Our customers run three-axis machining centres and lose hours re-clamping work to reach its other sides.
We want to sell them a CNC rotary table as an added axis, for use lying flat or standing upright.

1. Volume: 60 a year. It is a premium product; accuracy and life come before cost.
2. Work: a round clamping face at least 330 mm across, for 14 mm ISO 299 T-slot clamps, with a central 30 H7 hole for locating plugs.
3. Chucks: with the clamping face off, ISO 702-1 A2-8 chucks must fit and 70 mm bar must pass through.
4. Load: 450 kg lying, 180 kg upright.
5. Mounting: upright, the centre height is 270 mm, to match our tailstock. It must line up on machine tables with T-slots of different widths.
6. Turning: endless, at 10 rpm or more, cutting against 350 N m continuously. The drive must survive 1,400 N m shocks.
7. Locked: hold 800 N m on shop air of 5 to 6 bar.
8. Failure: if power or air fails, out-of-balance work must not turn a table at rest.
9. Accuracy: 10 arc seconds, repeating within 3; face run-out 0.02 mm.
10. Size lying, with fittings: 650 x 550 x 370 mm at most. Mass: 320 kg at most.
11. Environment: coolant and chips, IP54.
12. Supply: a 400 V class amplifier for a 1.5 kW, 2,000 rpm servo motor, and 24 V DC, through one lead with a MIL-DTL-5015 28-21 plug; one air hose.
13. Service: play from wear must be taken up without removing the motor or draining lubricant.
14. Maker: a machine-tool builder with skilled fitters. It can grind threads but not gear teeth, and this volume pays for no dedicated cutters or dies.

---

## What the table must resist

1. **Load cases.** Lying, 450 kg presses straight down with 4.4 kN. Upright, 180 kg is 1.77 kN, assumed to act 150 mm in front of the face. Torques are 350 N m cutting, 800 N m locked and 1,400 N m in a shock. At the drive wheel's 120 mm radius, 10 arc seconds is only 0.006 mm, so tooth accuracy and play govern the drive.

## Turning slowly, and staying put

2. **A worm, not a direct motor.** A direct-drive motor has no play, but turns freely when power fails. A single-start worm of module 4 and 47.1 mm pitch diameter has a lead angle of asin(4/47.1) = 4.9 degrees. It holds from rest if tooth friction exceeds 0.08. Below that, a spring-applied brake in the motor holds it.

3. **Two stages.** The motor gives 7.2 N m. At a tooth friction of 0.05 the worm is about 61% efficient, so a motor straight on the 60-tooth wheel gives 7.2 x 60 x 0.61 = 264 N m: too little. Gears of 31 and 93 teeth make the ratio 180:1, for 790 N m before gear and seal losses, at 2,000/180 = 11.1 rpm.

4. **Teeth.** A 1,400 N m shock puts 1,400/0.1204 = 11.6 kN on the wheel. If one bronze tooth took it all, mean shear at the pitch line would be 11,600/(6.3 x 30) = 61 MPa. The worm is nitrided steel with ground flanks.

5. **Play is taken up by an eccentric carrier.** A worm with two leads could be shifted endwise instead, but its two flanks must then be ground to different leads. Here the worm sits 3 mm off centre in an 80 mm carrier. Turning that 8 degrees each way moves the worm 3 x sin 8° = 0.42 mm. Two opposed M8 screws turn it, changing the backlash by about 0.06 mm a turn. Three screws clamp its flange; a long key reaches them over the motor, through plugged holes in the motor plate.

6. **Unground gears suffice for play.** Their 0.02 mm of play at a 46.5 mm radius, divided by 60, is 1.5 arc seconds at the table. The motor plate shifts under its screws to set them.

7. **Finding zero.** The motor turns 180 times per table turn, so a steel dog on the wheel and an inductive sensor mark home.

## One spindle for both positions

8. **Main bearing.** One crossed roller bearing, 200 x 260 x 25, takes thrust both ways, radial load and tilt. A pair of 200 x 280 x 38 angular contact bearings would take 51 mm more height and 20 mm more diameter. A ball bearing 127.5 mm behind steadies the tail. Upright, the rear bearing sees 1.77 x 251.5/127.5 = 3.5 kN and the main one 5.3 kN, against ratings of 88 kN (dynamic) and 157 kN (static). A shock at the wheel adds less than 11.6 kN to either.

9. **Nose and faceplate.** The spindle has the A2-8 nose and a 77.7 mm bore. The faceplate is 375 mm across and 60 thick, held by eight M16 screws. Four T-slots run to the centre; four between them start further out, since they would otherwise break into the screws' counterbores. A hardened bush gives the 30 mm hole.

## Locking without pushing the work round

10. **A thin disc, pinched.** A 1.5 mm spring steel disc turns with the spindle. An air piston closes 0.4 mm, then bends the disc 0.15 mm onto a fixed face. The annulus between 290 and 135 mm gives 25.9 kN at 5 bar. Less 1.4 kN for the return springs, and at a friction of 0.15, two faces hold 2 x 0.15 x 24,500 x 0.124 = 911 N m.

11. **Pins hold the piston.** Three 8 mm pins in radial slots stop it turning. Without them only the fixed face would count, for half the torque.

12. **Air clamps, springs release.** Spring clamping for 800 N m needs 21.5 kN, leaving 4.4 kN of air force at 5 bar for spring travel and seal drag. As the drive is meant to hold the table when supplies fail, the simpler brake wins.

## A box with wet, greased and dry rooms

13. **Housing.** Grey iron, cast with its inner walls. A weldment would need many of them welded from inside, and the same boring. It lies on feet or stands on two rails 270 mm from the axis. Feet and rails both have 22 mm slots for loose guide keys made to suit each machine; without those in the feet, the table would have to be clocked whenever it is laid flat. A long pocket and a rear slot take clamps.

14. **Keeping things apart.** Worm and wheel share 4.3 litres of oil; the gear case is greased and sealed off. Lip seals, O-rings and a V-ring behind the faceplate keep coolant out. An aluminium enclosure covers motor, valve and wiring. Two sintered drain plugs let condensate and exhaust air out; open holes of 4 and 5 mm would miss IP54. The plugs sit flush, as upright one wall of the enclosure clears the machine table by only 3 mm.

15. **One connector.** Motor phases and signals share the 37-pin insert, 17 mm apart, with an earthed row between. The motor brake's two contacts lie behind that row too, 9 mm from the phases.

## How sixty a year are made

- Housing and enclosure: sand cast, as simple patterns suit the volume. The housing is stress relieved before boring.
- Spindle: 42CrMo4 forging, seats ground in one holding.
- Faceplate: ductile iron, turned, milled and ground.
- Wheel: cast aluminium bronze ring, teeth milled on five axes, which avoids a dedicated hob.
- Gears: hobbed with standard cutters, then nitrided.
- Carrier, bearing seat, piston and covers: turned C45 with standard O-ring grooves; carrier and seat are ground.
- Disc, spacer, sheet covers and gaskets: laser cut, so no dies.
- Bought: bearings, seals, motor, valve, switches, sensor, connector, screws.

## Order of assembly

1. Fit plugs, sight glass, rear seal and guide pins to the housing.
2. Slide in the carrier with its needle bearing; fit clamp and adjusting screws.
3. Build bearings, seat and wheel onto the spindle; lower it in and fit the front cover.
4. Screw the worm through the wheel's throat; fit ring nut and gear; set the backlash.
5. Turn the table over. Measure from spindle tail to brake face and grind the spacer for the 0.15 mm gap. Fit disc, hub, springs, piston and back cover.
6. Fit motor plate, then motor with pinion; set the gears' play.
7. Fit sensor, switches, valve, enclosure with its drain plugs, wiring and covers.
8. Fit V-ring and faceplate, fill with oil, grease and measure.

## Check against the brief

1. Cost: not costed. Life: not shown; wheel wear and bearing life at 350 N m must be worked out.
2. Clamping face: met, 375 mm with 14 mm slots. The 30 H7 hole is to be gauged after pressing, because slots interrupt the bush's seat; if it is out, the bore must be left small and ground in place.
3. A2-8 and bar: met, 77.7 mm clear.
4. Loads: met on bearing ratings; the housing's deflection is to be tested.
5. Centre height 270 mm: met. Alignment: upright and lying, by loose keys still to be made for each machine.
6. Endless turning and speed: met, 11.1 rpm. Cutting torque: reached by calculation; at a tooth friction of 0.14 the worm still passes about 465 N m before other losses. Continuous duty isn't shown: the heat of the worm and the enclosed motor must be worked out. Shock: to be proved by test, after a sum for bending at the wheel's tooth roots.
7. Lock: 911 N m calculated at 5 bar, to be tested. Oil on the disc is the risk: at a friction of 0.10 it holds only 608 N m. The drive must then hold the other 192 N m, or 192/180 = 1.1 N m at the motor, by the brake named in 8. The switch that reports the brake clamped closes at 4.5 bar, since one set to 5 might not report at the lowest supply pressure. At 4.5 bar the sum gives 911 x 21.9/24.5 = 814 N m. That is under 2% to spare, before seal drag and on an assumed friction, so 800 N m isn't certain there. The lock must also be tested at the lowest pressure at which the switch closes, and the switch set higher if it falls short.
8. Supply failure: the disc brake opens, and the worm and the motor's own brake hold; to be tested with out-of-balance work. At a tooth friction of 0.05 the worm alone would slip, so the motor has a spring-applied holding brake of at least 800/180 = 4.4 N m.
9. Accuracy, repeatability and run-out: to be tested. Five-axis milled wheel teeth are the least certain link: their pitch errors, with those of worm and gears, must first be added up against 0.006 mm. If they exceed it, the spindle needs an angle encoder, which isn't in the model yet. Three arc seconds is 0.0018 mm at the wheel, less than a worm's running play, so positions must be approached from one side.
10. Size: met, 627 x 496 x 330 mm over faceplate and fittings; the motor's brake takes 35 mm of the 627. Mass: estimated at 280 kg, to be weighed.
11. IP54: to be tested. Plugs rated IP54 close both drains of the enclosure; they must also be tested for passing the exhaust air.
12. Supply: met for plug, motor and hose. The connector is rated 500 V, so the amplifier's voltage peaks, at least 400 x √2 = 566 V, are to be tested against its peak rating; above that, the amplifier needs an output filter.
13. Service: met. Near the end of the carrier's swing the gears' play closes by about 0.02 mm, so the motor plate must be reset too, with the motor in place. Upright, though, the cover over the adjusting screws faces the machine table, so the unit must first be lifted off.
14. Maker's limits: met; no ground gear teeth, dedicated cutters or dies.

design.py (build123d, millimetres) builds the pieces and their assembly, and ends with product, the parts list, where each made piece names the folder of its shop programs. Its other words: bodies: what moves as one, the first standing still; joins: how the copies of a body hold; joints: a tree, each at 0 in the pose drawn; after: joints that move first; stops: copies that meet at the end of a range; couples: gears, screws, belts and cables; springs: their two ends; cables: drawn only; order: each copy with the way it comes from, and how far; show: about six seconds of the product at work; carries: the load of its use; yearly: how many are made in a year; spec: the ratings, loads, sizes and flows of such a product; harnesses: wires and cables with their ends, holds and runs, cut to length; fills: oil, gas, sand, potting or vacuum in a vessel, not drawn; tolerances: datums, sizes and fits that matter, by piece. Part 1 of 3:

FILE: design.py
"""CNC rotary table, 375 mm: servo motor, 3:1 gears, 60:1 worm in an eccentric carrier, air disc brake."""
from math import acos, asin, atan2, cos, degrees, dist, hypot, pi, radians, sin, sqrt, tan

from build123d import *


def ring(circle, count, start=0):
    """Places on a bolt circle."""
    return [polar(circle / 2, start + 360 * k / count) for k in range(count)]


def polar(r, angle):
    return r * cos(radians(angle)), r * sin(radians(angle))


def border(width, height, across, up):
    """Evenly spaced places round a rectangle."""
    return [(width * (i / (across - 1) - 0.5), height * (j / (up - 1) - 0.5))
            for i in range(across) for j in range(up) if i in (0, across - 1) or j in (0, up - 1)]


# Fasteners and seals
PITCH = {3: 0.5, 5: 0.8, 6: 1, 8: 1.25, 10: 1.5, 12: 1.75, 16: 2}
CORE = {3: 2.5, 5: 4.2, 6: 5, 8: 6.8, 10: 8.5, 12: 10.2, 16: 14}
CLEAR = {3: 3.4, 5: 5.8, 6: 6.6, 8: 9, 10: 11, 16: 17.5}
HEAD = {6: 11, 8: 14.5, 16: 26}
TAP_DEPTH = {3: 9, 5: 12, 6: 13, 8: 20, 10: 19, 12: 22, 16: 24}
DRILL_DEPTH = {3: 11, 5: 15, 6: 16, 8: 23, 10: 24, 12: 28, 16: 30}
G18, G14 = (9.728, 0.907), (13.157, 1.337)  # ISO 228 ports: diameter, pitch
DOWEL_D, DOWEL_L, DOWEL_IN, DOWEL_HOLE = 8.01, 30, 15, 7.98  # 8 m6 in an undersize reamed hole
WASHER = {5: (5.3, 10, 1), 6: (6.4, 12, 1.6), 8: (8.4, 16, 1.6)}
CLINCH_HOLE, LOCK_WASHER = 6.4, (8.4, 15, 1.2)
CORD, GLAND_W, GLAND_DEPTH, SLIDING_GLAND = 3, 4, 2.5, 2.68  # O-rings; from a groove's root to the bore
GASKET, SPACER_D, GASKET_GAP = 1.5, *WASHER[5][1:]  # foam, squeezed down to the washers that lie in its holes
CLOSE_SLIP, SLIP, WIDE_SLIP = 0.01, 0.04, 0.1  # play of ground, small and large registers, off the spigot

# Housing; the spindle stands on the origin
X0, X1, Y0, Y1, TOP = -180, 200, -270, 215, 265  # -Y0 is the centre height
EDGE = 10
BELLY, FOOT_Y = 18, (-170, 190)
SILL_X, SILL_R = 180, 12  # belly and clamp slot end here, so that the enclosure seals on an unbroken face
RAIL_Z, RECESS_Y = (40, 227), -237
KEY_X, KEY_W, KEY_DEPTH = (0, 50), 22, 8  # for guide keys to suit the machine's ISO 299 slots
KEY_SCREWS = [(x, z) for x in KEY_X for z in (RAIL_Z[0] / 2, (RAIL_Z[1] + TOP) / 2)]
FOOT_KEY_Y = (-225, (FOOT_Y[1] + Y1) / 2)  # M6 here, as M8 holes would end 1 mm below the clamp slot
FOOT_KEY_SCREWS = [(x, y) for x in KEY_X for y in FOOT_KEY_Y]
GROOVE_Y, GROOVE_R, GROOVE_DEPTH, GROOVE_END = (-185, -165, 165, 185), 6.5, 3, 37
POCKET_AT, POCKET_L, POCKET_W, POCKET_DEPTH = (10, -213), 316, 24, 40
CLAMP_Z, CLAMP_DEPTH = (32, 57), 16  # slot along the back, its length
INDEX_W, INDEX_DEPTH = 1, 0.5  # the line that the degree ticks are read against
EYE_AT = (-162, -254)
TOP_EYE_AT = (30, 170)  # M16 for lifting it upright
GLASS_AT, GLASS_THREAD, GLASS_D, GLASS_SINK = (90, 141), (22, 1.5), 30, 8
LEVEL_AT, PLUG_THREAD = (-118, 141), (16, 1.5)
FILL_AT = (-100, 215)  # in the back wall, above the oil lying or upright
VENT_AT, VENT_THREAD = (152, 195), (8, 1)  # breather, above the oil lying or upright
GREASE_AT, GREASE_Z, GREASE_D, GREASE_PLUG = (24, 151), 212, 4, (5, 6)  # from the back wall up through the seat to the main bearing
CHAMBER_X, CHAMBER_Y, LOFT_Y, WHEEL_ROOM_D, CAST_R = (-158, 174), (-200, 197), (-188, 197), 264, 4  # oil room
PEDESTAL_X, WEB_X, DECK_D, REAR_BOSS_D, BOSS_D = (-98, -58), (-52, 52), 322, 216, 362
WORM_WALLS = [(PEDESTAL_X, (Y0, -80)), ((80, X1), (Y0, -64))]
CASE_WALL = (112, X1), (Y0, 0)  # parts the gear case from the sump
SENSOR_BOSS, EYE_BOSS = ((136, X1), (-24, 24)), ((12, 48), (168, Y1))
STOREYS = [  # heights, depth, boss round the spindle, walls
    ((76, 103), (CHAMBER_Y[0], 0), DECK_D, [CASE_WALL]), ((95, 150), CHAMBER_Y, REAR_BOSS_D, WORM_WALLS),
    ((119, 192), CHAMBER_Y, 0, [*WORM_WALLS, SENSOR_BOSS, EYE_BOSS]),
    ((184, 247), LOFT_Y, BOSS_D, [((80, X1), (Y0, 0)), (WEB_X, (Y0, 0)), EYE_BOSS]),
    ((226, 247), LOFT_Y, BOSS_D, [(WEB_X, (Y0, 0)), EYE_BOSS])]
UNDERSIDE = [((-8, 52), (-212, 0), BOSS_D), ((-8, 70), (0, 188), BOSS_D, [(WEB_X, (0, Y1))])]  # pockets that keep the floor thin
WELL_SIZE, WELL_Y, DRAIN_AT = (336, 146), -220, (0, 88)  # dry room behind the access cover

# Faceplate, ISO 299 T-slots
PLATE_D, PLATE_T, NOSE_Z = 375, 60, 270
SLOT_W, SLOT_HEAD_W, SLOT_HEAD_H, SLOT_DEPTH, SHORT_SLOT_R = 14, 25, 10, 28, 100
RING_D, RING_W, RING_DEPTH = (80, 140, 200, 260, 320), 1.6, 0.8
TICK_D, TICK_DEPTH, TICK_L = 1.5, 0.2, {1: 4, 5: 5.5, 10: 7}  # degrees apart: length
BUSH_D, BUSH_BORE, BUSH_L, BUSH_GRIP = 40, 30, 38, 0.04
BUSH_SHRINK = 0.03  # the bore is ground so much over, and closes to H7 as the bush is pressed in
BUSH_Z = PLATE_T - BUSH_L - 0.5
PLATE_SINK = 20

# Spindle with an ISO 702-1 A2-8 nose
NOSE_D, NOSE_H, NOSE_SLOPE, FLANGE_D, NOSE_CIRCLE, BORE = 139.719, 16, 0.125, 210, 171.4, 77.7
BUTTON_AT, *NOSE_HOLES = ring(NOSE_CIRCLE, 12)
PLATE_SCREWS = ring(NOSE_CIRCLE, 4, 30) + ring(NOSE_CIRCLE, 4, 60)
BUTTON_D, BUTTON_SINK, BUTTON_L, BUTTON_GRIP, BUTTON_POCKET = 23.8, 10, 18, 6, (24, 10)
MAIN_BEARING, MAIN_Z, ROLLER_CIRCLE = (200, 260, 25), 216, 227.7
MAIN_TOP = MAIN_Z + MAIN_BEARING[2]
COLLAR_D, LEDGE_D, NIP = 218, 238, 0.3  # NIP: gap that lets a flange clamp its bearing ring
BODY_D, REGISTER_D, TAIL_D = 166, 130, 120
TAIL_TRACK_D, TAIL_SEAT_D = TAIL_D - SLIP, TAIL_D + 0.04  # the rear bearing passes the seal's track, and loses its play on its seat
REAR_BEARING, REAR_Z = (TAIL_D, 180, 28), 87
FRONT_SEAL, TAIL_SEAL, TAIL_SEAL_Z = (FLANGE_D, 240, 15), (TAIL_D, 150, 12), 74
TAIL_LEAD_IN = 114.5, 6  # DIN 3760: diameter at the end, length
RETAINER_T, RETAINER_SCREWS = 10, ring(183, 12, 15)

# Bearing seat and front cover
SEAT_D, SEAT_SPIGOT, SEAT_Z, SEAT_BOTTOM, SEAT_SINK = 329, 285, 223, 204, 17
SEAT_SCREWS, FRONT_SCREWS = ring(308, 12, 15), ring(290, 12)
FRONT_Z, FRONT_T, FRONT_SPIGOT, SINK = 250, 18, MAIN_BEARING[1] - WIDE_SLIP, 9
V_RING, V_GROOVE_D = (250, 263, 8), 268  # its lip wipes the faceplate's back

# Worm drive
MODULE, WHEEL_TEETH, WORM_D, PRESSURE_ANGLE = 4, 60, 47.1, 20
LEAD_ANGLE = degrees(asin(MODULE / WORM_D))
LEAD = pi * MODULE / cos(radians(LEAD_ANGLE))
WHEEL_D = WHEEL_TEETH * LEAD / pi
WORM_Y, WORM_Z, BACKLASH = -144, 152, 0.04  # as cut; the carrier closes it
WHEEL_W, WHEEL_WEB, WHEEL_RIM_D, WHEEL_TIP_D, THROAT_R = 34, 20, 200, 252, WORM_D / 2 - MODULE
WHEEL_TOP = WORM_Z + WHEEL_W / 2
WHEEL_SCREWS, WHEEL_DOWELS = ring(148, 12), ring(148, 2, 15)
WORM_ENDS, THREAD_L, NECK_D = (-99, 186), 70, 36
WORM_ROOT_D = WORM_D - 2.5 * MODULE
WORM_ROOT_W = LEAD / 2 + BACKLASH - 2.5 * MODULE * tan(radians(PRESSURE_ANGLE))
WORM_BEARING, CUP_X, CUP_SPACER = (30, 62, 17.25), (102, 105), (50, 61.8, 3)  # a pair, back to back
CUP_D, CUP_W, NEEDLE_BEARING, NEEDLE_X = WORM_BEARING[1], 14, (30, 37, 20), -97
NEEDLE_SEAT_D = NEEDLE_BEARING[1] - 0.03  # N6, at its lower limit
CONE_X = (CUP_X[0] - WORM_BEARING[2], CUP_X[1] + WORM_BEARING[2])
PRELOAD_NUT, GEAR_NUT = (30, 1.5, 45, 12), (20, 1, 32, 10)  # thread, pitch, outside, width
CARRIER_D, CARRIER_BORE, CARRIER_X, ECCENTRIC = 80, 56, 130, 3
CARRIER_Z, CARRIER_GLAND_X, CARRIER_DRILL = WORM_Z - ECCENTRIC, 112, 44
CARRIER_FLANGE, CARRIER_T, CARRIER_CIRCLE, CARRIER_SWING = 126, 10, 110, 8
CARRIER_END, CARRIER_ANGLES = CARRIER_X + CARRIER_T, (15, 90, 165)  # a key reaches these screws over the motor
CARRIER_SCREWS = [polar(CARRIER_CIRCLE / 2, angle) for angle in CARRIER_ANGLES]
WINDOW_L, WINDOW_FLOOR = 150, 15
ADJUSTER_ARM, ADJUSTER_L, ADJUSTER_SPOT = 44, 50, (22, 21)  # two opposed screws under the access cover: 0.06 of backlash a turn
ADJUSTERS = [(CARRIER_X + CARRIER_T / 2, CARRIER_Z + side * ADJUSTER_ARM) for side in (-1, 1)]
SHOULDER_AT, SHOULDER_R = (-32, 30), 5.5  # the flange's notches, on which they bear
RING_THREAD, RING_THREAD_X, RING_HEAD_D, RING_GLAND_X = (64, 1.5), (123, 132), 65, 136  # the thread-locked ring nut that clamps the cups
RING_X, SPANNER_HOLES, SPANNER_HOLE = (CUP_X[1] + CUP_W, 147), ring(52, 2), (5, 5)
RING_RELIEFS = [(RING_THREAD[0] + 0.5, RING_THREAD_X[0], RING_X[0] + 1), (CUP_D - 0.4, RING_THREAD_X[1] - 2, RING_THREAD_X[1] + 0.5)]
WORM_SEAL, WORM_SEAL_X = (28, 40, 7), 145

# Gear stage, greased and sealed off from the oil, and 130 mm servo motor
GEAR_MODULE, PINION_TEETH, GEAR_TEETH, GEAR_BACKLASH = 1, 31, 93, 0.01
RATIO = WHEEL_TEETH * GEAR_TEETH / PINION_TEETH
MOTOR_Z = WORM_Z - GEAR_MODULE * (PINION_TEETH + GEAR_TEETH) / 2
GEAR_X, GEAR_L, GEAR_W, GEAR_BORE, HUB_D = 174, 24, 16, 22, 38
PINION_X, PINION_L, PINION_W, PINION_BORE = 157, 42, 18, 22  # flush with the shaft's end
CLAMP_COLLAR, SLIT_W, SLIT_L = (28, 48, 15), 2, 20  # it closes the pinion's slit hub on the plain shaft
COLLAR_SCREW, COLLAR_GRIP = [(18.5, CLAMP_COLLAR[2] / 2)], 6
JOURNAL_D, GEAR_SEAT_D, NEEDLE_TRACK_D = WORM_BEARING[0] + 0.01, GEAR_BORE - CLOSE_SLIP, NEEDLE_BEARING[0] - CLOSE_SLIP
RELIEFS = [(27.6, CONE_X[1] - 2, CONE_X[1] + 1), (18.4, GEAR_X - 0.5, GEAR_X + 2.5)]
TRACK_X = CONE_X[1] + PRELOAD_NUT[3] + 1.75  # where the worm's seal track begins
KEY, KEY_SEAT, KEYWAY = (6, 6, 20), 3.5, 2.8  # DIN 6885
GEAR_ROOM_D, PINION_ROOM_D = 130, 56
CASE_ROOMS = [(GEAR_ROOM_D, CARRIER_Z), (PINION_ROOM_D, MOTOR_Z)]
LEAK_AT = (158, 71)  # leak-off into the well, below the motor's seal lying or upright
CASE_GASKET_W, CASE_GASKET_T, CASE_RECESS_W, CASE_RECESS = 4, 2, 6, 1.6
MOUNT_W, MOUNT_Z, MOUNT_T, MOUNT_CORNERS = 160, (23, 231), 12, (8, 52)
MOUNT_SCREWS = [(side * y, z) for y, z in ((50, 62), (72, -34), (72, -104)) for side in (-1, 1)]
MOUNT_HOLE, KEY_PLUG = 7, (12, 10)  # plate and motor are lifted in these holes until the gears' play is gone
MOTOR_X = X1 + MOUNT_T
MOTOR_SQUARE, MOTOR_L, MOTOR_SPIGOT, MOTOR_FLANGE_T, MOTOR_SHAFT_L = 130, 191, 110, 12, 55  # 35 of its length is the holding brake
MOTOR_SCREWS = ring(145, 4, 45)
MOTOR_RECESS, MOTOR_GLAND = 6.5, (117, 2)
MOTOR_PLUGS, MOTOR_PLUG_H = (120.8, 150.5), 84.5

# Air brake
DECK_Z, DISC_D, DISC_T, DISC_GAP, STROKE = 70, 260, 1.5, 0.15, 0.4
DISC_Z, DECK_RELIEF = DECK_Z - DISC_GAP - DISC_T, 1.5  # the deck meets the disc only opposite the piston's land
SHIM_T = 2  # the spacer is ground to the measured step from the spindle's tail to the deck, plus DISC_GAP
TAIL_Z = DECK_Z - DISC_GAP + SHIM_T
DISC_SCREWS, HUB_BORE, HUB_L, HUB_GRIP, PILOT_D, PILOT_L = ring(99, 16), 78, 47, 8, 85, 8
DISC_DRAINS = 24, ring(160, 12)  # a weep from the tail seal drops through, short of the land
PISTON_D, PISTON_BORE, PISTON_Z, PISTON_T, LAND_D, PISTON_PLAY = 290, 135, 44, 19, 236, 0.15
SPRING_CIRCLE, GUIDE_ANGLES = 272, (15, 135, 255)
SPRINGS, GUIDE_PINS = ring(SPRING_CIRCLE, 12), [polar(SPRING_CIRCLE / 2, angle) for angle in GUIDE_ANGLES]
SPRING_D, SPRING_WIRE, SPRING_L, SPRING_FREE, SPRING_POCKET = 8, 1.4, 22, 29, 8.5
SPRING_Z = PISTON_Z + PISTON_T
GUIDE_HOLE = 7.99  # grey iron bears less interference than steel
GUIDE_L, GUIDE_W, GUIDE_DEPTH = 9, 8.03, 10  # radial slots, which pass the piston's half of the torque to the pins
BACK_D, BACK_SPIGOT, BACK_Z, BACK_T, BACK_SCREWS = 335, 295, 20, 16, ring(315, 12, 15)
PORT_Z, PORT_D, AIR_Y, BREATHER_AT = 48, 6, 52, (25, 66)
SWITCHES = [(-16, PORT_Z), (20, PORT_Z)]  # one reports the brake clamped, the other released

# Home dog, sensor, valve and earth points
DOG_R, DOG_SIZE, DOG_CORNER, DOG_SINK, DOG_SCREWS = 104, (18, 32, 18), 8, 12, [(0, -8.5), (0, 8.5)]
SENSOR_Z, SENSOR_X, SENSOR_SEAT_X, SENSOR_WELL_D, SENSOR_THREAD = 179, 114.3, 150, 30, (12, 1)
VALVE_Y, VALVE_Z = 122, 56
VALVE_SCREWS = [(VALVE_Y - 9, VALVE_Z + z) for z in (-17.5, 17.5)]
EARTH_SCREWS, EARTH_GRIP = [(140, 200), (100, 200)], 1.8  # lock washer and ring terminal

# Motor enclosure and covers
BOX_X, BOX_Y, BOX_Z, BOX_WALL, BOX_EDGE, DRAFT = 405, -267, 10, 8, 6, 1  # tapers by its draft
BOX_MID, BOX_SIZE = ((BOX_Y + Y1) / 2, (BOX_Z + TOP) / 2), (Y1 - BOX_Y, TOP - BOX_Z)
NOTCH_X, NOTCH_R, WEEP_AT = 218, 2.5, (234, 44)
DRIP_AT, WEEP_L, WEEP_SINK = (210, 60), 6, 1  # flush plugs drain the floor, upright or lying, and let the exhaust air out
LUGS, LUG_W, LUG_T = [(-217, 228), (-24, 228), (176, 228), (176, 47), (-48, 47)], 24, 12
CORNER_AT, CORNER_X = (-240, 31), NOTCH_X + BOX_WALL  # one more screw, through the wall behind the notch
OPENING, FRAME_T = (430, 201), 10
ACCESS_SIZE, ACCESS_T = (396, 185), 2
ACCESS_MID = (X0 + 1 + ACCESS_SIZE[0] / 2, sum(RAIL_Z) / 2)
ACCESS_SCREWS = border(382, 171, 4, 3)
END_SIZE, END_T, END_SCREWS = (462, 233), 3, border(446, 217, 6, 3)
END_X = BOX_X + GASKET_GAP
PANEL_AT, PANEL_SIZE, PANEL_OPENING, PANEL_SCREWS = (150, 15), (100, 100), 76, border(82, 82, 2, 2)
PANEL_X = END_X + END_T + GASKET_GAP
SOCKET_HOLE, SOCKET_BACK, SOCKET_SCREWS = 42, 14, border(39.7, 39.7, 2, 2)  # MIL-DTL-5015 shell 28
SOCKET_FLANGE, SOCKET_GASKET = (50.8, 50.8), 0.8
SOCKET_X = PANEL_X + END_T + 0.65
SOCKET_PINS = [(5 * (k - (6 - abs(row)) / 2), 4.3 * row) for row in range(-3, 4) for k in range(7 - abs(row))]  # insert 28-21, from below
POSTS_AT, POST_L, POST_FLATS = [(0, -31.5), (0, 31.5)], 80, 10  # power is tied to one, signals to the other
PANEL_STUD_AT = (-31, 0)
COUPLING_AT, COUPLING_HOLE, STUD_AT = (60, -70), 14.5, (60, 70)


def relief(before, after, root, z0, z1):
    """A groove between two diameters, going up."""
    return [(before / 2, z0), (root / 2, z0), (root / 2, z1), (after / 2, z1)]


def gland(d, bore, z, depth=GLAND_DEPTH):
    """An O-ring's groove in a spigot."""
    return relief(d, d, bore - 2 * depth, z - GLAND_W / 2, z + GLAND_W / 2)


def broken(*corners):
    """A turned outline of (r, z); a third number chamfers that corner."""
    points = []
    for k, (r, z, *size) in enumerate(corners):
        if not size:
            points.append((r, z))
            continue
        for near in (corners[k - 1], corners[(k + 1) % len(corners)]):
            share = size[0] / dist((r, z), near[:2])
            points.append((r + share * (near[0] - r), z + share * (near[1] - z)))
    return points


def lowered(outline, z0):
    return [(r, z - z0) for r, z in outline]


# Half sections of the turned pieces: up the outside, then down the bore
SEAT_GLAND_Z, FRONT_GLAND_Z, RIM_GLAND_Z, BACK_GLAND_Z, HUB_GLAND_Z, PISTON_GLAND_Z = 213, 245.5, 256, 40, 54, 58
BORE_STEPS = [  # through the housing from below: diameter and upper end
    (BACK_D + 1, BACK_Z + BACK_T), (BACK_SPIGOT, PORT_Z + 4), (PISTON_D, DECK_Z), (LAND_D, DECK_Z + DECK_RELIEF), (TAIL_D + 12, TAIL_SEAL_Z),
    (TAIL_SEAL[1], REAR_Z - 1), (REAR_BEARING[1], REAR_Z + REAR_BEARING[2]), (REAR_BEARING[1] + 12, WORM_Z),
    (WHEEL_ROOM_D - 8, SEAT_BOTTOM - 3), (SEAT_SPIGOT, SEAT_Z), (SEAT_D + 1, TOP)]
SPINDLE_BORE = broken((0, -EDGE), (BORE_STEPS[0][0] / 2, -EDGE),
                      *[(d / 2, z, 1) if d == min(d0, d1) else (d / 2, z) for (d0, z), (d1, _) in zip(BORE_STEPS, BORE_STEPS[1:]) for d in (d0, d1)],
                      (BORE_STEPS[-1][0] / 2, TOP - 6), (BORE_STEPS[-1][0] / 2 + 3, TOP + 2), (0, TOP + 2))
FACEPLATE = broken(
    (PLATE_D / 2, 0), (PLATE_D / 2, PLATE_T, 1), (BUSH_D / 2, PLATE_T, 0.5), (BUSH_D / 2, BUSH_Z),
    (BUSH_BORE / 2 + 1, BUSH_Z), (BUSH_BORE / 2 + 1, NOSE_H + 1),
    (NOSE_D / 2 - NOSE_SLOPE * (NOSE_H + 1), NOSE_H + 1), (NOSE_D / 2, 0, 1))
BUSH = broken(((BUSH_D + BUSH_GRIP) / 2, 0, 1), ((BUSH_D + BUSH_GRIP) / 2, BUSH_L, 0.5),
              ((BUSH_BORE + BUSH_SHRINK) / 2, BUSH_L, 2), ((BUSH_BORE + BUSH_SHRINK) / 2, 0, 0.5))
BUTTON = broken((BUTTON_D / 2 - SLIP, 0, 1), (BUTTON_D / 2 - SLIP, BUTTON_L, 1), (0, BUTTON_L), (0, 0))
SPINDLE = lowered(broken(
    (TAIL_LEAD_IN[0] / 2, TAIL_Z), (TAIL_TRACK_D / 2, TAIL_Z + TAIL_LEAD_IN[1]), (TAIL_TRACK_D / 2, REAR_Z - 1), (TAIL_SEAT_D / 2, REAR_Z - 1),
    (TAIL_SEAT_D / 2, REAR_Z + REAR_BEARING[2]), ((REGISTER_D - SLIP) / 2, REAR_Z + REAR_BEARING[2], 0.5),
    ((REGISTER_D - SLIP) / 2, WHEEL_TOP), (BODY_D / 2, WHEEL_TOP, 1), (BODY_D / 2, MAIN_Z + NIP),
    (MAIN_BEARING[0] / 2, MAIN_Z + NIP, 1), (MAIN_BEARING[0] / 2, MAIN_TOP), (COLLAR_D / 2, MAIN_TOP, 0.5),
    (COLLAR_D / 2, MAIN_TOP + 8, 0.5), (FLANGE_D / 2, MAIN_TOP + 8), (FLANGE_D / 2, NOSE_Z, 1.5), (NOSE_D / 2, NOSE_Z),
    (NOSE_D / 2 - NOSE_SLOPE * NOSE_H, NOSE_Z + NOSE_H, 1), (BORE / 2, NOSE_Z + NOSE_H, 1),
    (BORE / 2, DISC_Z + PILOT_L + 1), (PILOT_D / 2, DISC_Z + PILOT_L + 1), (PILOT_D / 2, TAIL_Z, 0.5)), NOSE_Z)
RETAINER = broken((COLLAR_D / 2, 0, 1), (COLLAR_D / 2, RETAINER_T, 0.5),
                  (BODY_D / 2 + 0.5, RETAINER_T, 1), (BODY_D / 2 + 0.5, 0, 0.5))
SEAT = lowered(broken(
    ((SEAT_SPIGOT - CLOSE_SLIP) / 2, SEAT_BOTTOM, 1.5), *gland(SEAT_SPIGOT - CLOSE_SLIP, SEAT_SPIGOT, SEAT_GLAND_Z),
    ((SEAT_SPIGOT - CLOSE_SLIP) / 2, SEAT_Z), (SEAT_D / 2, SEAT_Z, 1), (SEAT_D / 2, FRONT_Z - NIP, 1), (MAIN_BEARING[1] / 2, FRONT_Z - NIP, 1.2),
    (MAIN_BEARING[1] / 2, MAIN_Z), (LEDGE_D / 2, MAIN_Z), (LEDGE_D / 2, SEAT_BOTTOM, 1)), SEAT_Z)
FRONT_COVER = lowered(broken(
    (FRONT_SPIGOT / 2, MAIN_TOP, 0.5), *gland(FRONT_SPIGOT, MAIN_BEARING[1], FRONT_GLAND_Z), (FRONT_SPIGOT / 2, FRONT_Z),
    (SEAT_D / 2, FRONT_Z, 1), *gland(SEAT_D, SEAT_D + 1, RIM_GLAND_Z), (SEAT_D / 2, FRONT_Z + FRONT_T, 2),
    (V_GROOVE_D / 2, FRONT_Z + FRONT_T), (V_GROOVE_D / 2, NOSE_Z - V_RING[2]), (V_RING[0] / 2, NOSE_Z - V_RING[2]),
    (V_RING[0] / 2, FRONT_Z + FRONT_T), (FRONT_SEAL[1] / 2, FRONT_Z + FRONT_T, 1),
    (FRONT_SEAL[1] / 2, FRONT_Z + 2.5), (COLLAR_D / 2 + 3, FRONT_Z + 2.5), (COLLAR_D / 2 + 3, MAIN_TOP + 2),
    (LEDGE_D / 2, MAIN_TOP + 2), (LEDGE_D / 2, MAIN_TOP)), FRONT_Z)
WHEEL = broken((WHEEL_TIP_D / 2, -WHEEL_W / 2, 2), (WHEEL_TIP_D / 2, WHEEL_W / 2, 2), (REGISTER_D / 2, WHEEL_W / 2, 1),
               (REGISTER_D / 2, WHEEL_W / 2 - WHEEL_WEB, 0.5), (WHEEL_RIM_D / 2, WHEEL_W / 2 - WHEEL_WEB, 3),
               (WHEEL_RIM_D / 2, -WHEEL_W / 2, 1))
WORM = broken(
    (NEEDLE_TRACK_D / 2 - 1, WORM_ENDS[0]), (NEEDLE_TRACK_D / 2, WORM_ENDS[0] + 3), (NEEDLE_TRACK_D / 2, 3 - WINDOW_L / 2),
    (NECK_D / 2, 8 - WINDOW_L / 2), (NECK_D / 2, -THREAD_L / 2), (WORM_D / 2 + MODULE, -THREAD_L / 2, 4), (WORM_D / 2 + MODULE, THREAD_L / 2, 4),
    (NECK_D / 2, THREAD_L / 2), (NECK_D / 2, CONE_X[0]), (JOURNAL_D / 2, CONE_X[0]), *relief(JOURNAL_D, PRELOAD_NUT[0], *RELIEFS[0]),
    (PRELOAD_NUT[0] / 2, TRACK_X - 1), (WORM_SEAL[0] / 2, TRACK_X), (WORM_SEAL[0] / 2, GEAR_X - GEAR_L - 2),
    (WORM_SEAL[0] / 2 - 0.5, GEAR_X - GEAR_L), (GEAR_SEAT_D / 2, GEAR_X - GEAR_L), *relief(GEAR_SEAT_D, GEAR_NUT[0], *RELIEFS[1]),
    (GEAR_NUT[0] / 2, WORM_ENDS[1], 1), (0, WORM_ENDS[1]), (0, WORM_ENDS[0]))
CARRIER_OUTSIDE = broken(
    ((CARRIER_D - CLOSE_SLIP) / 2, PEDESTAL_X[0], 1.5), *gland(CARRIER_D - CLOSE_SLIP, CARRIER_D, CARRIER_GLAND_X),
    ((CARRIER_D - CLOSE_SLIP) / 2, CARRIER_X), (CARRIER_FLANGE / 2, CARRIER_X, 0.5), (CARRIER_FLANGE / 2, CARRIER_END, 0.5),
    (0, CARRIER_END), (0, PEDESTAL_X[0]))
CARRIER_INSIDE = broken(
    (RING_HEAD_D / 2 + 0.7, CARRIER_END), (RING_HEAD_D / 2, CARRIER_END - 1.5), (RING_HEAD_D / 2, RING_THREAD_X[1]),
    (RING_THREAD[0] / 2, RING_THREAD_X[1]), *relief(RING_THREAD[0], CUP_D, *RING_RELIEFS[0]),
    (CUP_D / 2, CUP_X[0] - CUP_W), (CARRIER_BORE / 2, CUP_X[0] - CUP_W), (CARRIER_BORE / 2, -THREAD_L / 2 - 3),
    (CARRIER_DRILL / 2, -THREAD_L / 2 - 3), (CARRIER_DRILL / 2, 2 - WINDOW_L / 2), (NEEDLE_SEAT_D / 2, 2 - WINDOW_L / 2),
    (NEEDLE_SEAT_D / 2, NEEDLE_X), (NEEDLE_SEAT_D / 2 + 0.3, PEDESTAL_X[0]), (0, PEDESTAL_X[0]), (0, CARRIER_END))
RING_NUT = broken(
    (CUP_D / 2 - 0.2, RING_X[0]), (CUP_D / 2 - 0.2, RING_THREAD_X[0] - 1.5), (RING_THREAD[0] / 2, RING_THREAD_X[0]),
    *relief(RING_THREAD[0], RING_HEAD_D - WIDE_SLIP, *RING_RELIEFS[1]),
    *gland(RING_HEAD_D - WIDE_SLIP, RING_HEAD_D, RING_GLAND_X), ((RING_HEAD_D - WIDE_SLIP) / 2, RING_X[1], 0.5),
    (WORM_SEAL[0] / 2 + 2, RING_X[1], 0.3), (WORM_SEAL[0] / 2 + 2, WORM_SEAL_X), (WORM_SEAL[1] / 2, WORM_SEAL_X),
    (WORM_SEAL[1] / 2, TRACK_X + 1, 0.7), (PRELOAD_NUT[2] / 2 + 2, TRACK_X + 1), (PRELOAD_NUT[2] / 2 + 2, RING_X[0] + 8),
    (CUP_D / 2 - 2.5, RING_X[0] + 3), (CUP_D / 2 - 2.5, RING_X[0]))
DISC_HUB = broken((TAIL_D / 2, 0, 1.5), (TAIL_D / 2, HUB_L, 1), ((PILOT_D - CLOSE_SLIP) / 2, HUB_L), ((PILOT_D - CLOSE_SLIP) / 2, HUB_L + PILOT_L, 0.5),
                  (HUB_BORE / 2, HUB_L + PILOT_L, 0.5), (HUB_BORE / 2, 0, 1))
PISTON = lowered(broken(
    (PISTON_BORE / 2 + 8, PISTON_Z), (PISTON_BORE / 2 + 9, PISTON_Z + 1), ((PISTON_D - PISTON_PLAY) / 2, PISTON_Z + 1, 2),
    *gland(PISTON_D - PISTON_PLAY, PISTON_D, PISTON_GLAND_Z, SLIDING_GLAND), ((PISTON_D - PISTON_PLAY) / 2, SPRING_Z, 0.5), (DISC_D / 2, SPRING_Z),
    (DISC_D / 2, DISC_Z - STROKE, 0.5), (LAND_D / 2, DISC_Z - STROKE), (LAND_D / 2 - 5, SPRING_Z),
    (PISTON_BORE / 2, SPRING_Z, 0.5), (PISTON_BORE / 2, PISTON_Z, 1.5)), PISTON_Z)
BACK_COVER = lowered(broken(
    (BACK_D / 2, BACK_Z, 1), (BACK_D / 2, BACK_Z + BACK_T, 1), ((BACK_SPIGOT - WIDE_SLIP) / 2, BACK_Z + BACK_T),
    *gland(BACK_SPIGOT - WIDE_SLIP, BACK_SPIGOT, BACK_GLAND_Z), ((BACK_SPIGOT - WIDE_SLIP) / 2, PISTON_Z, 0.5), ((PISTON_BORE - PISTON_PLAY) / 2, PISTON_Z),
    *gland(PISTON_BORE - PISTON_PLAY, PISTON_BORE, HUB_GLAND_Z, SLIDING_GLAND), ((PISTON_BORE - PISTON_PLAY) / 2, SPRING_Z, 1), (TAIL_D / 2 + 1, SPRING_Z),
    (TAIL_D / 2 + 1, BACK_Z + TAIL_SEAL[2] + 1), (TAIL_SEAL[1] / 2, BACK_Z + TAIL_SEAL[2] + 1), (TAIL_SEAL[1] / 2, BACK_Z, 1)), BACK_Z)


def gear_blank(teeth, width, length, bore, hub):
    tip = GEAR_MODULE * (teeth / 2 + 1)
    return broken((tip, 0, 0.5), (tip, width, 0.5), (hub / 2, width), (hub / 2, length, 0.5), (bore / 2, length, 0.5), (bore / 2, 0, 0.5))


GEAR = gear_blank(GEAR_TEETH, GEAR_W, GEAR_L, GEAR_BORE, HUB_D)
PINION = gear_blank(PINION_TEETH, PINION_W, PINION_L, PINION_BORE, CLAMP_COLLAR[0])

UP, DOWN = (Align.CENTER, Align.CENTER, Align.MIN), (Align.CENTER, Align.CENTER, Align.MAX)
CUT = Mode.SUBTRACT


def above(z, places=((0, 0),)):
    return [Pos(x, y, z) for x, y in places]


def below(z, places=((0, 0),)):
    return [Pos(x, y, z) * Rot(180, 0, 0) for x, y in places]


def right(x, places):
    return [Plane.YZ.offset(x).location * Pos(y, z) for y, z in places]


def left(x, places):
    return [place * Rot(0, 180, 0) for place in right(x, places)]


def front(y, places):
    return [Plane.XZ.offset(-y).location * Pos(x, z) for x, z in places]


def back(y, places):
    return [place * Rot(180, 0, 0) for place in front(y, places)]


def shifted(places, by):
    return [(u + by[0], v + by[1]) for u, v in places]


def turned(outline):
    with BuildPart() as body:
        with BuildSketch(Plane.XZ):
            Polygon(*outline, align=None)
        revolve(axis=Axis.Z)
    return body.part


def block(xs, ys, zs, mode=Mode.ADD):
    with Locations((xs[0], ys[0], zs[0])):
        Box(xs[1] - xs[0], ys[1] - ys[0], zs[1] - zs[0], align=Align.MIN, mode=mode)


def drill(places, d, depth):
    with Locations(*places):
        Cylinder(d / 2, depth, align=DOWN, mode=CUT)


def tap(places, size):
    drill(places, size, TAP_DEPTH[size])
    drill(places, CORE[size], DRILL_DEPTH[size])


def counterbore(places, size, sink):
    with Locations(*places):
        CounterBoreHole(CLEAR[size] / 2, HEAD[size] / 2, sink)


def tooth_gap(teeth, width):
    """One involute gap of a spur gear, half a pitch from the x axis."""
    pitch_r = GEAR_MODULE * teeth / 2
    base_r = pitch_r * cos(radians(PRESSURE_ANGLE))
    root_r, tip_r = pitch_r - 1.25 * GEAR_MODULE, pitch_r + 1.1 * GEAR_MODULE
    start_r = max(base_r, root_r + 0.1 * GEAR_MODULE)

    def involute(r):
        return tan(acos(base_r / r)) - acos(base_r / r)

    def flank(r, side):
        return polar(r, 180 / teeth + side * degrees(pi / 2 / teeth + GEAR_BACKLASH / 2 / pitch_r + involute(max(r, base_r)) - involute(pitch_r)))

    with BuildPart() as gap:
        with BuildSketch():
            with BuildLine():
                for side in (-1, 1):
                    ThreePointArc(flank(start_r, side), flank(pitch_r, side), flank(tip_r, side))
                Polyline(flank(start_r, -1), flank(root_r, -1), flank(root_r, 1), flank(start_r, 1))
                Line(flank(tip_r, -1), flank(tip_r, 1))
            make_face()
        extrude(amount=width, dir=(0, 0, 1))
    return gap.part


def worm_contact(x, z, side):
    """The point of the wheel that the worm's flank touches, x from the wheel's axis and z off its middle plane."""
    u, flare, rise = -WORM_Y - x, tan(radians(PRESSURE_ANGLE)), LEAD / 2 / pi
    r = hypot(u, z)
    along = rise * atan2(z, u) + side * (LEAD / 4 - (r - WORM_D / 2) * flare)
    y = (WHEEL_D / 2 - x) / (rise * z / r ** 2 + side * flare * u / r)  # there its normal passes through the pitch point
    return polar(hypot(x, y), degrees(atan2(y, x) - 2 * (y - along) / WHEEL_D))


def throated_gap():
    """One gap of the worm wheel, on the x axis: the envelope of the worm, which it touches along lines."""
    with BuildPart() as gap:
        for z in [k * (WHEEL_W + 1) / 8 for k in range(-4, 5)]:
            root = -WORM_Y - sqrt((WORM_D / 2 + 1.25 * MODULE) ** 2 - z ** 2)
            flanks = [[worm_contact(root + k * (WHEEL_TIP_D / 2 - root) / 6, z, side) for k in range(7)] for side in (-1, 1)]
            (a, *_, b), (c, *_, d) = flanks
            with BuildSketch(Plane.XY.offset(z)):
                with BuildLine():
                    for flank in flanks:
                        Spline(*flank)
                    SagittaArc(a, c, 0.2 * MODULE)
                    SagittaArc(d, b, 0.2 * MODULE)
                make_face()
        loft()
    return gap.part


def cored(zs, ys, boss_d, walls=()):
    """One storey of the housing's cored inside."""
    with BuildPart() as room:
        with BuildSketch(Plane.XY.offset(zs[0])) as plan:
            for k, ((x0, x1), (y0, y1)) in enumerate([(CHAMBER_X, ys), *walls]):
                with Locations((x0, y0)):
                    Rectangle(x1 - x0, y1 - y0, align=Align.MIN, mode=CUT if k else Mode.ADD)
            Circle(WHEEL_ROOM_D / 2)
            if boss_d:
                Circle(boss_d / 2, mode=CUT)
            fillet([corner for face in plan.faces() for corner in face.outer_wire().vertices()], 1.5 * CAST_R)
        extrude(amount=zs[1] - zs[0], dir=(0, 0, 1))
        fillet(room.edges().filter_by(Plane.XY), CAST_R)
    return room.part


def oil_chamber():
    with BuildPart() as chamber:
        add([cored(*storey) for storey in STOREYS])
    return chamber.part


def drain_well():
    """The cored room behind the access cover."""
    with BuildPart() as room:
        with BuildSketch(Plane.XZ.offset(-WELL_Y)):
            with Locations(((X0 + X1) / 2, ACCESS_MID[1])):
                RectangleRounded(*WELL_SIZE, 16)
        extrude(amount=WELL_Y - Y0)
        fillet(room.edges().group_by(Axis.Y)[-1], 6)
    return room.part


def make_housing():
    lift = GROOVE_R - GROOVE_DEPTH
    with BuildPart() as groove:
        with Locations((X0 - lift, 0, GROOVE_END - GROOVE_R)):
            Cylinder(GROOVE_R, TOP, align=UP, rotation=(0, 0, 180))
        fillet(groove.edges().sort_by(Axis.Z)[0], GROOVE_R - 0.1)
    with BuildPart() as housing:
        block((X0, X1), (Y0, Y1), (0, TOP))
        end, back = housing.faces().sort_by(Axis.X)[0], housing.faces().sort_by(Axis.Y)[-1]
        chamfer([*end.edges().sort_by(Axis.Y)[1:], back.edges().sort_by(Axis.Z)[-1],
                 housing.edges().group_by(Axis.X)[-1].sort_by(Axis.Z)[0]], EDGE)
        # feet, rails, key slots, and the pocket and slot for hold-down clamps
        with BuildSketch():
            with Locations((X0, sum(FOOT_Y) / 2)):
                RectangleRounded(2 * (SILL_X - X0), FOOT_Y[1] - FOOT_Y[0], SILL_R)
        extrude(amount=BELLY, mode=CUT)
        block((X0, X1), (Y0, RECESS_Y), RAIL_Z, CUT)
        with BuildSketch(Plane.XZ.offset(-Y1)):
            with Locations((X0, sum(CLAMP_Z) / 2)):
                SlotOverall(2 * (SILL_X - X0), CLAMP_Z[1] - CLAMP_Z[0])
        extrude(amount=CLAMP_DEPTH, mode=CUT)
        for x in KEY_X:
            block((x - KEY_W / 2, x + KEY_W / 2), (Y0, Y0 + KEY_DEPTH), (0, TOP), CUT)
            block((x - KEY_W / 2, x + KEY_W / 2), (Y0, Y1), (0, KEY_DEPTH), CUT)
        with BuildSketch(Plane.XY.offset(TOP)):
            with Locations(POCKET_AT):
                SlotOverall(POCKET_L, POCKET_W)
        extrude(amount=-POCKET_DEPTH, mode=CUT)
        block((0, X1), (-INDEX_W / 2, INDEX_W / 2), (TOP - INDEX_DEPTH, TOP), CUT)
        # paired grooves: up the end wall, over the chamfer, along the top
        with Locations(*[(0, y) for y in GROOVE_Y]):
            add(groove.part, mode=CUT)
            with Locations(Pos(X0, 0, TOP - EDGE) * Rot(0, 45, 0) * Pos(-lift, 0) * Rot(0, 0, 180)):
                Cylinder(GROOVE_R, 6 * EDGE, mode=CUT)
            with Locations(Pos(X1, 0, TOP + lift) * Rot(0, -90, 0)):
                Cylinder(GROOVE_R, X1 - X0, align=UP, mode=CUT)
        add([oil_chamber(), *[cored(*pocket) for pocket in UNDERSIDE], drain_well(), turned(SPINDLE_BORE)], mode=CUT)
        for places, d, depth in HOUSING_BORES + HOUSING_HOLES:
            drill(places, d, depth)
        for places, (d, pitch), depth in HOUSING_PORTS:
            drill(places, d, depth)
            drill(places, round(d - pitch, 1), depth + PORT_RUN_OUT)
        for places, size in HOUSING_TAPS:
            tap(places, size)
        drill(below(DECK_Z, GUIDE_PINS), GUIDE_HOLE, DOWEL_IN + 2)
        with Locations(*right(CARRIER_X, [CARRIER_AT])):  # lead-in for the carrier's O-ring
            Cone(CARRIER_D / 2, CARRIER_D / 2 + LEAD_IN, LEAD_IN, align=DOWN, mode=CUT)
    return housing.part


# Bores, holes, ports and threads of the housing: places, size, depth
PORT_RUN_OUT, LEAD_IN = 4, 1.5
ACCESS_HOLES = shifted(ACCESS_SCREWS, ACCESS_MID)
CARRIER_AT, MOTOR_AT, NIPPLE_AT = (WORM_Y, CARRIER_Z), (WORM_Y, MOTOR_Z), (GREASE_AT[0], GREASE_Z)
ADJUSTER_SEATS = front(RECESS_Y + ADJUSTER_SPOT[1], ADJUSTERS)
HOUSING_BORES = [
    *[(right(X1, [(WORM_Y, z)]), d, X1 - CARRIER_X) for d, z in CASE_ROOMS],  # gear case, its gasket's recess, carrier seats
    *[(right(X1, [(WORM_Y, z)]), d + 2 * CASE_RECESS_W, CASE_RECESS) for d, z in CASE_ROOMS],
    (right(X1, [CARRIER_AT]), CARRIER_D, X1 - PEDESTAL_X[0] + 10),
    (right(X1, [(0, SENSOR_Z)]), SENSOR_WELL_D, X1 - SENSOR_SEAT_X),
    (left(X0, [GLASS_AT]), GLASS_D, GLASS_SINK), *[(front(RECESS_Y, [at]), *ADJUSTER_SPOT) for at in ADJUSTERS]]
HOUSING_HOLES = [
    (below(DECK_Z, SPRINGS), SPRING_POCKET, SPRING_Z + SPRING_L - DECK_Z),
    (right(X1, [(AIR_Y, PORT_Z), *SWITCHES, BREATHER_AT]), PORT_D, 64), (front(WELL_Y, [LEAK_AT]), PORT_D, 64),
    (back(Y1, [NIPPLE_AT]), PORT_D, Y1 - GREASE_AT[1] + GREASE_D / 2), (above(SEAT_Z, [GREASE_AT]), GREASE_D, SEAT_Z - GREASE_Z)]
HOUSING_PORTS = [
    (left(X0 + GLASS_SINK, [GLASS_AT]), GLASS_THREAD, 18), (left(X0, [LEVEL_AT]), PLUG_THREAD, 26), (left(X0, [VENT_AT]), VENT_THREAD, 26),
    (back(Y1, [FILL_AT]), PLUG_THREAD, 22), (back(Y1, [TOP_EYE_AT]), (16, PITCH[16]), 30),
    (front(WELL_Y, [DRAIN_AT]), PLUG_THREAD, 26), (right(SENSOR_SEAT_X, [(0, SENSOR_Z)]), SENSOR_THREAD, 21),
    (right(X1, [(AIR_Y, PORT_Z)]), G18, 9), (right(X1, SWITCHES), G14, 15),
    (back(Y1, [NIPPLE_AT]), VENT_THREAD, 8), (ADJUSTER_SEATS, (8, PITCH[8]), 31)]
HOUSING_TAPS = [
    (below(KEY_DEPTH, FOOT_KEY_SCREWS), 6),
    (above(TOP, [EYE_AT]), 12), (front(Y0 + KEY_DEPTH, KEY_SCREWS), 8), (front(RECESS_Y, [p for p in ACCESS_HOLES if p[0] < X1]), 5),
    (above(SEAT_Z, SEAT_SCREWS), 8), (below(BACK_Z + BACK_T, BACK_SCREWS), 8),
    (right(CARRIER_X, shifted(CARRIER_SCREWS, CARRIER_AT)), 8), (right(X1, shifted(MOUNT_SCREWS, CARRIER_AT)), 6),
    (right(X1, [*LUGS, CORNER_AT]), 8), (right(X1, VALVE_SCREWS), 3), (right(X1, EARTH_SCREWS), 5)]


def make_faceplate():
    with BuildPart() as plate:
        add(turned(FACEPLATE))
        with BuildSketch(Plane.XZ):  # centring rings
            with Locations(*[(d / 2, PLATE_T) for d in RING_D]):
                Polygon((-RING_W / 2, 0), (0, -RING_DEPTH), (RING_W / 2, 0), align=None)
        revolve(axis=Axis.Z, mode=CUT)
        for width, height in ((SLOT_W, SLOT_DEPTH), (SLOT_HEAD_W, SLOT_HEAD_H)):
            with BuildSketch(Plane.XY.offset(PLATE_T - SLOT_DEPTH)):
                with PolarLocations(PLATE_D / 2, 4):
                    Rectangle(PLATE_D, width)
                with PolarLocations(PLATE_D / 2, 4, 45):
                    SlotCenterToCenter(PLATE_D - 2 * SHORT_SLOT_R, width)
            extrude(amount=height, mode=CUT)
        counterbore(above(PLATE_T, PLATE_SCREWS), 16, PLATE_SINK)
        drill(below(0, [BUTTON_AT]), *BUTTON_POCKET)
        for step, length in TICK_L.items():
            angles = [a for a in range(360) if step == max(s for s in TICK_L if a % s == 0)]
            drill(below(0, [polar((PLATE_D + TICK_D) / 2 - TICK_DEPTH, a) for a in angles]), TICK_D, length)
    return plate.part


def make_centre_bush():
    return turned(BUSH)


def make_drive_button():
    with BuildPart() as button:
        add(turned(BUTTON))
        counterbore(above(BUTTON_L), 6, BUTTON_L - BUTTON_GRIP)
    return button.part


def make_spindle():
    with BuildPart() as spindle:
        add(turned(SPINDLE))
        tap(above(0, NOSE_HOLES), 16)
        drill(above(0, [BUTTON_AT]), BUTTON_D, BUTTON_SINK)
        tap(above(-BUTTON_SINK, [BUTTON_AT]), 6)
        tap(below(MAIN_Z + NIP - NOSE_Z, RETAINER_SCREWS), 8)
        tap(below(WHEEL_TOP - NOSE_Z, WHEEL_SCREWS), 10)
        drill(below(WHEEL_TOP - NOSE_Z, WHEEL_DOWELS), DOWEL_HOLE, DOWEL_IN + 2)
        tap(below(TAIL_Z - NOSE_Z, DISC_SCREWS), 8)
    return spindle.part


def make_bearing_retainer():
    with BuildPart() as retainer:
        add(turned(RETAINER))
        drill(below(0, RETAINER_SCREWS), CLEAR[8], RETAINER_T)
    return retainer.part


# The seat's grease way, plugged at its outer end: places, size, depth
GREASE_MOUTH = back(sqrt((SEAT_D / 2) ** 2 - (GREASE_AT[0] - GREASE_D) ** 2), [(GREASE_AT[0], (MAIN_Z + MAIN_TOP) / 2 - SEAT_Z)])
GREASE_WAY = [(GREASE_MOUTH, CORE[GREASE_PLUG[0]], 38), (below(0, [GREASE_AT]), GREASE_D, (MAIN_Z + MAIN_TOP) / 2 - SEAT_Z)]


def make_bearing_seat():
    with BuildPart() as seat:
        add(turned(SEAT))
        counterbore(above(FRONT_Z - NIP - SEAT_Z, SEAT_SCREWS), 8, SEAT_SINK)
        tap(above(FRONT_Z - NIP - SEAT_Z, FRONT_SCREWS), 8)
        for hole in GREASE_WAY:
            drill(*hole)
        tap(GREASE_MOUTH, GREASE_PLUG[0])
    return seat.part


def make_front_cover():
    with BuildPart() as cover:
        add(turned(FRONT_COVER))
        counterbore(above(FRONT_T, FRONT_SCREWS), 8, SINK)
    return cover.part


def make_worm_wheel():
    gap = throated_gap()
    with BuildPart() as wheel:
        add(turned(WHEEL))
        drill(above(WHEEL_W / 2, WHEEL_SCREWS), CLEAR[10], WHEEL_WEB)
        drill(above(WHEEL_W / 2, WHEEL_DOWELS), DOWEL_HOLE, WHEEL_WEB)
        tap(above(WHEEL_W / 2, shifted(DOG_SCREWS, (DOG_R, 0))), 6)
        Torus(-WORM_Y, THROAT_R, mode=CUT)
        with PolarLocations(0, WHEEL_TEETH, 180 / WHEEL_TEETH):
            add(gap, mode=CUT)
    return wheel.part


def make_home_dog():
    with BuildPart() as dog:
        Box(*DOG_SIZE, align=UP)
        fillet(dog.edges().filter_by(Axis.Z), DOG_CORNER)
        counterbore(above(DOG_SIZE[2], DOG_SCREWS), 6, DOG_SINK)
    return dog.part


def make_worm():
    depth = 2.25 * MODULE + 0.5
    root, half, flare = WORM_ROOT_D / 2, WORM_ROOT_W / 2, depth * tan(radians(PRESSURE_ANGLE))
    with BuildPart() as groove:  # one turn, right-handed
        with BuildLine():
            Helix(LEAD, LEAD, WORM_D / 2)
        with BuildSketch(Plane.XZ):
            Polygon((root, -half), (root + depth, -half - flare), (root + depth, half + flare), (root, half), align=None)
        sweep(is_frenet=True)
    with BuildPart() as worm:
        add(turned(WORM))
        for turn in range(-4, 4):
            with Locations(Pos(0, 0, (turn - 0.25) * LEAD) * Rot(0, 0, -90)):
                add(groove.part, mode=CUT)
        with BuildSketch(Plane.XZ.offset(KEY_SEAT - GEAR_BORE / 2)):
            with Locations((0, GEAR_X - GEAR_L / 2)):
                SlotOverall(KEY[2], KEY[0], rotation=90)
        extrude(amount=-KEY[1], mode=CUT)
    return worm.part


def make_worm_carrier():
    """Turning it in its slots moves the worm into the wheel and takes up the backlash."""
    with BuildPart() as carrier:
        add(turned(CARRIER_OUTSIDE))
        with Locations((0, ECCENTRIC)):
            add(turned(CARRIER_INSIDE), mode=CUT)
        block((WINDOW_FLOOR, CARRIER_D), (-CARRIER_D, CARRIER_D), (-WINDOW_L / 2, WINDOW_L / 2), CUT)
        with BuildSketch(Plane.XY.offset(CARRIER_X)):
            for angle in CARRIER_ANGLES:
                with BuildLine(mode=Mode.PRIVATE):
                    swing = CenterArc((0, 0), CARRIER_CIRCLE / 2, angle - CARRIER_SWING, 2 * CARRIER_SWING)
                SlotArc(swing, CLEAR[8])
            with Locations(SHOULDER_AT):
                notch = RectangleRounded(CARRIER_D, CARRIER_D, SHOULDER_R, align=(Align.MAX, Align.MIN))
            mirror(notch, Plane.XZ)
        extrude(amount=CARRIER_T, mode=CUT)
    return carrier.part


def make_ring_nut():
    with BuildPart() as nut:
        add(turned(RING_NUT))
        drill(above(RING_X[1], SPANNER_HOLES), *SPANNER_HOLE)
    return nut.part


def spur_gear(blank, teeth, width):
    gap = tooth_gap(teeth, width)
    with BuildPart() as gear:
        add(turned(blank))
        with PolarLocations(0, teeth):
            add(gap, mode=CUT)
    return gear.part


def make_driven_gear():
    with BuildPart() as gear:
        add(spur_gear(GEAR, GEAR_TEETH, GEAR_W))
        block((0, GEAR_BORE / 2 + KEYWAY), (-KEY[0] / 2, KEY[0] / 2), (0, GEAR_L), CUT)
    return gear.part


def make_pinion():
    with BuildPart() as pinion:
        add(spur_gear(PINION, PINION_TEETH, PINION_W))
        with Locations((0, 0, PINION_L)):
            Box(SLIT_W, CLAMP_COLLAR[1], SLIT_L, align=DOWN, mode=CUT)
    return pinion.part


def make_motor_plate():
    motor = (0, MOTOR_Z - CARRIER_Z)
    with BuildPart() as plate:
        with BuildSketch() as outline:
            with Locations((0, sum(MOUNT_Z) / 2 - CARRIER_Z)):
                Rectangle(MOUNT_W, MOUNT_Z[1] - MOUNT_Z[0])
            fillet(outline.vertices().group_by(Axis.Y)[0], MOUNT_CORNERS[0])
            fillet(outline.vertices().group_by(Axis.Y)[-1], MOUNT_CORNERS[1])
        extrude(amount=MOUNT_T)
        for d, depth in (MOTOR_GLAND, (MOTOR_SPIGOT, MOTOR_RECESS), (PINION_ROOM_D, MOUNT_T)):
            drill(above(MOUNT_T, [motor]), d, depth)
        for places, d in ((shifted(MOTOR_SCREWS, motor), 8), (MOUNT_SCREWS, MOUNT_HOLE), (CARRIER_SCREWS, KEY_PLUG[0])):
            drill(above(MOUNT_T, places), d, MOUNT_T)
    return plate.part


def make_disc_spacer(d=TAIL_D, thickness=SHIM_T):
    with BuildPart() as spacer:
        Cylinder(d / 2, thickness, align=UP)
        Hole(PILOT_D / 2 + 0.25)
        drill(below(0, DISC_SCREWS), CLEAR[8], thickness)
    return spacer.part


def make_brake_disc():
    with BuildPart() as disc:
        add(make_disc_spacer(DISC_D, DISC_T))
        drill(below(0, DISC_DRAINS[1]), DISC_DRAINS[0], DISC_T)
    return disc.part

def make_disc_hub():
    with BuildPart() as hub:
        add(turned(DISC_HUB))
        counterbore(below(0, DISC_SCREWS), 8, HUB_L - HUB_GRIP)
    return hub.part


def make_brake_piston():
    with BuildPart() as piston:
        add(turned(PISTON))
        with BuildSketch(Plane.XY.offset(PISTON_T)):
            with PolarLocations(SPRING_CIRCLE / 2, len(GUIDE_ANGLES), GUIDE_ANGLES[0]):
                SlotOverall(GUIDE_L, GUIDE_W)
        extrude(amount=-GUIDE_DEPTH, mode=CUT)
    return piston.part


def make_back_cover():
    with BuildPart() as cover:
        add(turned(BACK_COVER))
        counterbore(below(0, BACK_SCREWS), 8, SINK)
    return cover.part


def make_return_spring():
    return tube(SPRING_D - 2 * SPRING_WIRE, SPRING_D, SPRING_L)


def enclosure_body(inset, x0, x1):
    """The enclosure's drafted outside, or its inside one wall further in."""
    with BuildPart() as body:
        for x in (x0, x1):
            shrink = inset + (x - X1) * tan(radians(DRAFT))
            with BuildSketch(Plane.YZ.offset(x)) as outline:
                with Locations(BOX_MID):
                    Rectangle(BOX_SIZE[0] - 2 * shrink, BOX_SIZE[1] - 2 * shrink)
                if inset:
                    fillet(outline.vertices(), EDGE)
                else:
                    chamfer(outline.vertices().group_by(Axis.X)[-1], EDGE)
        loft(ruled=True)
    return body.part
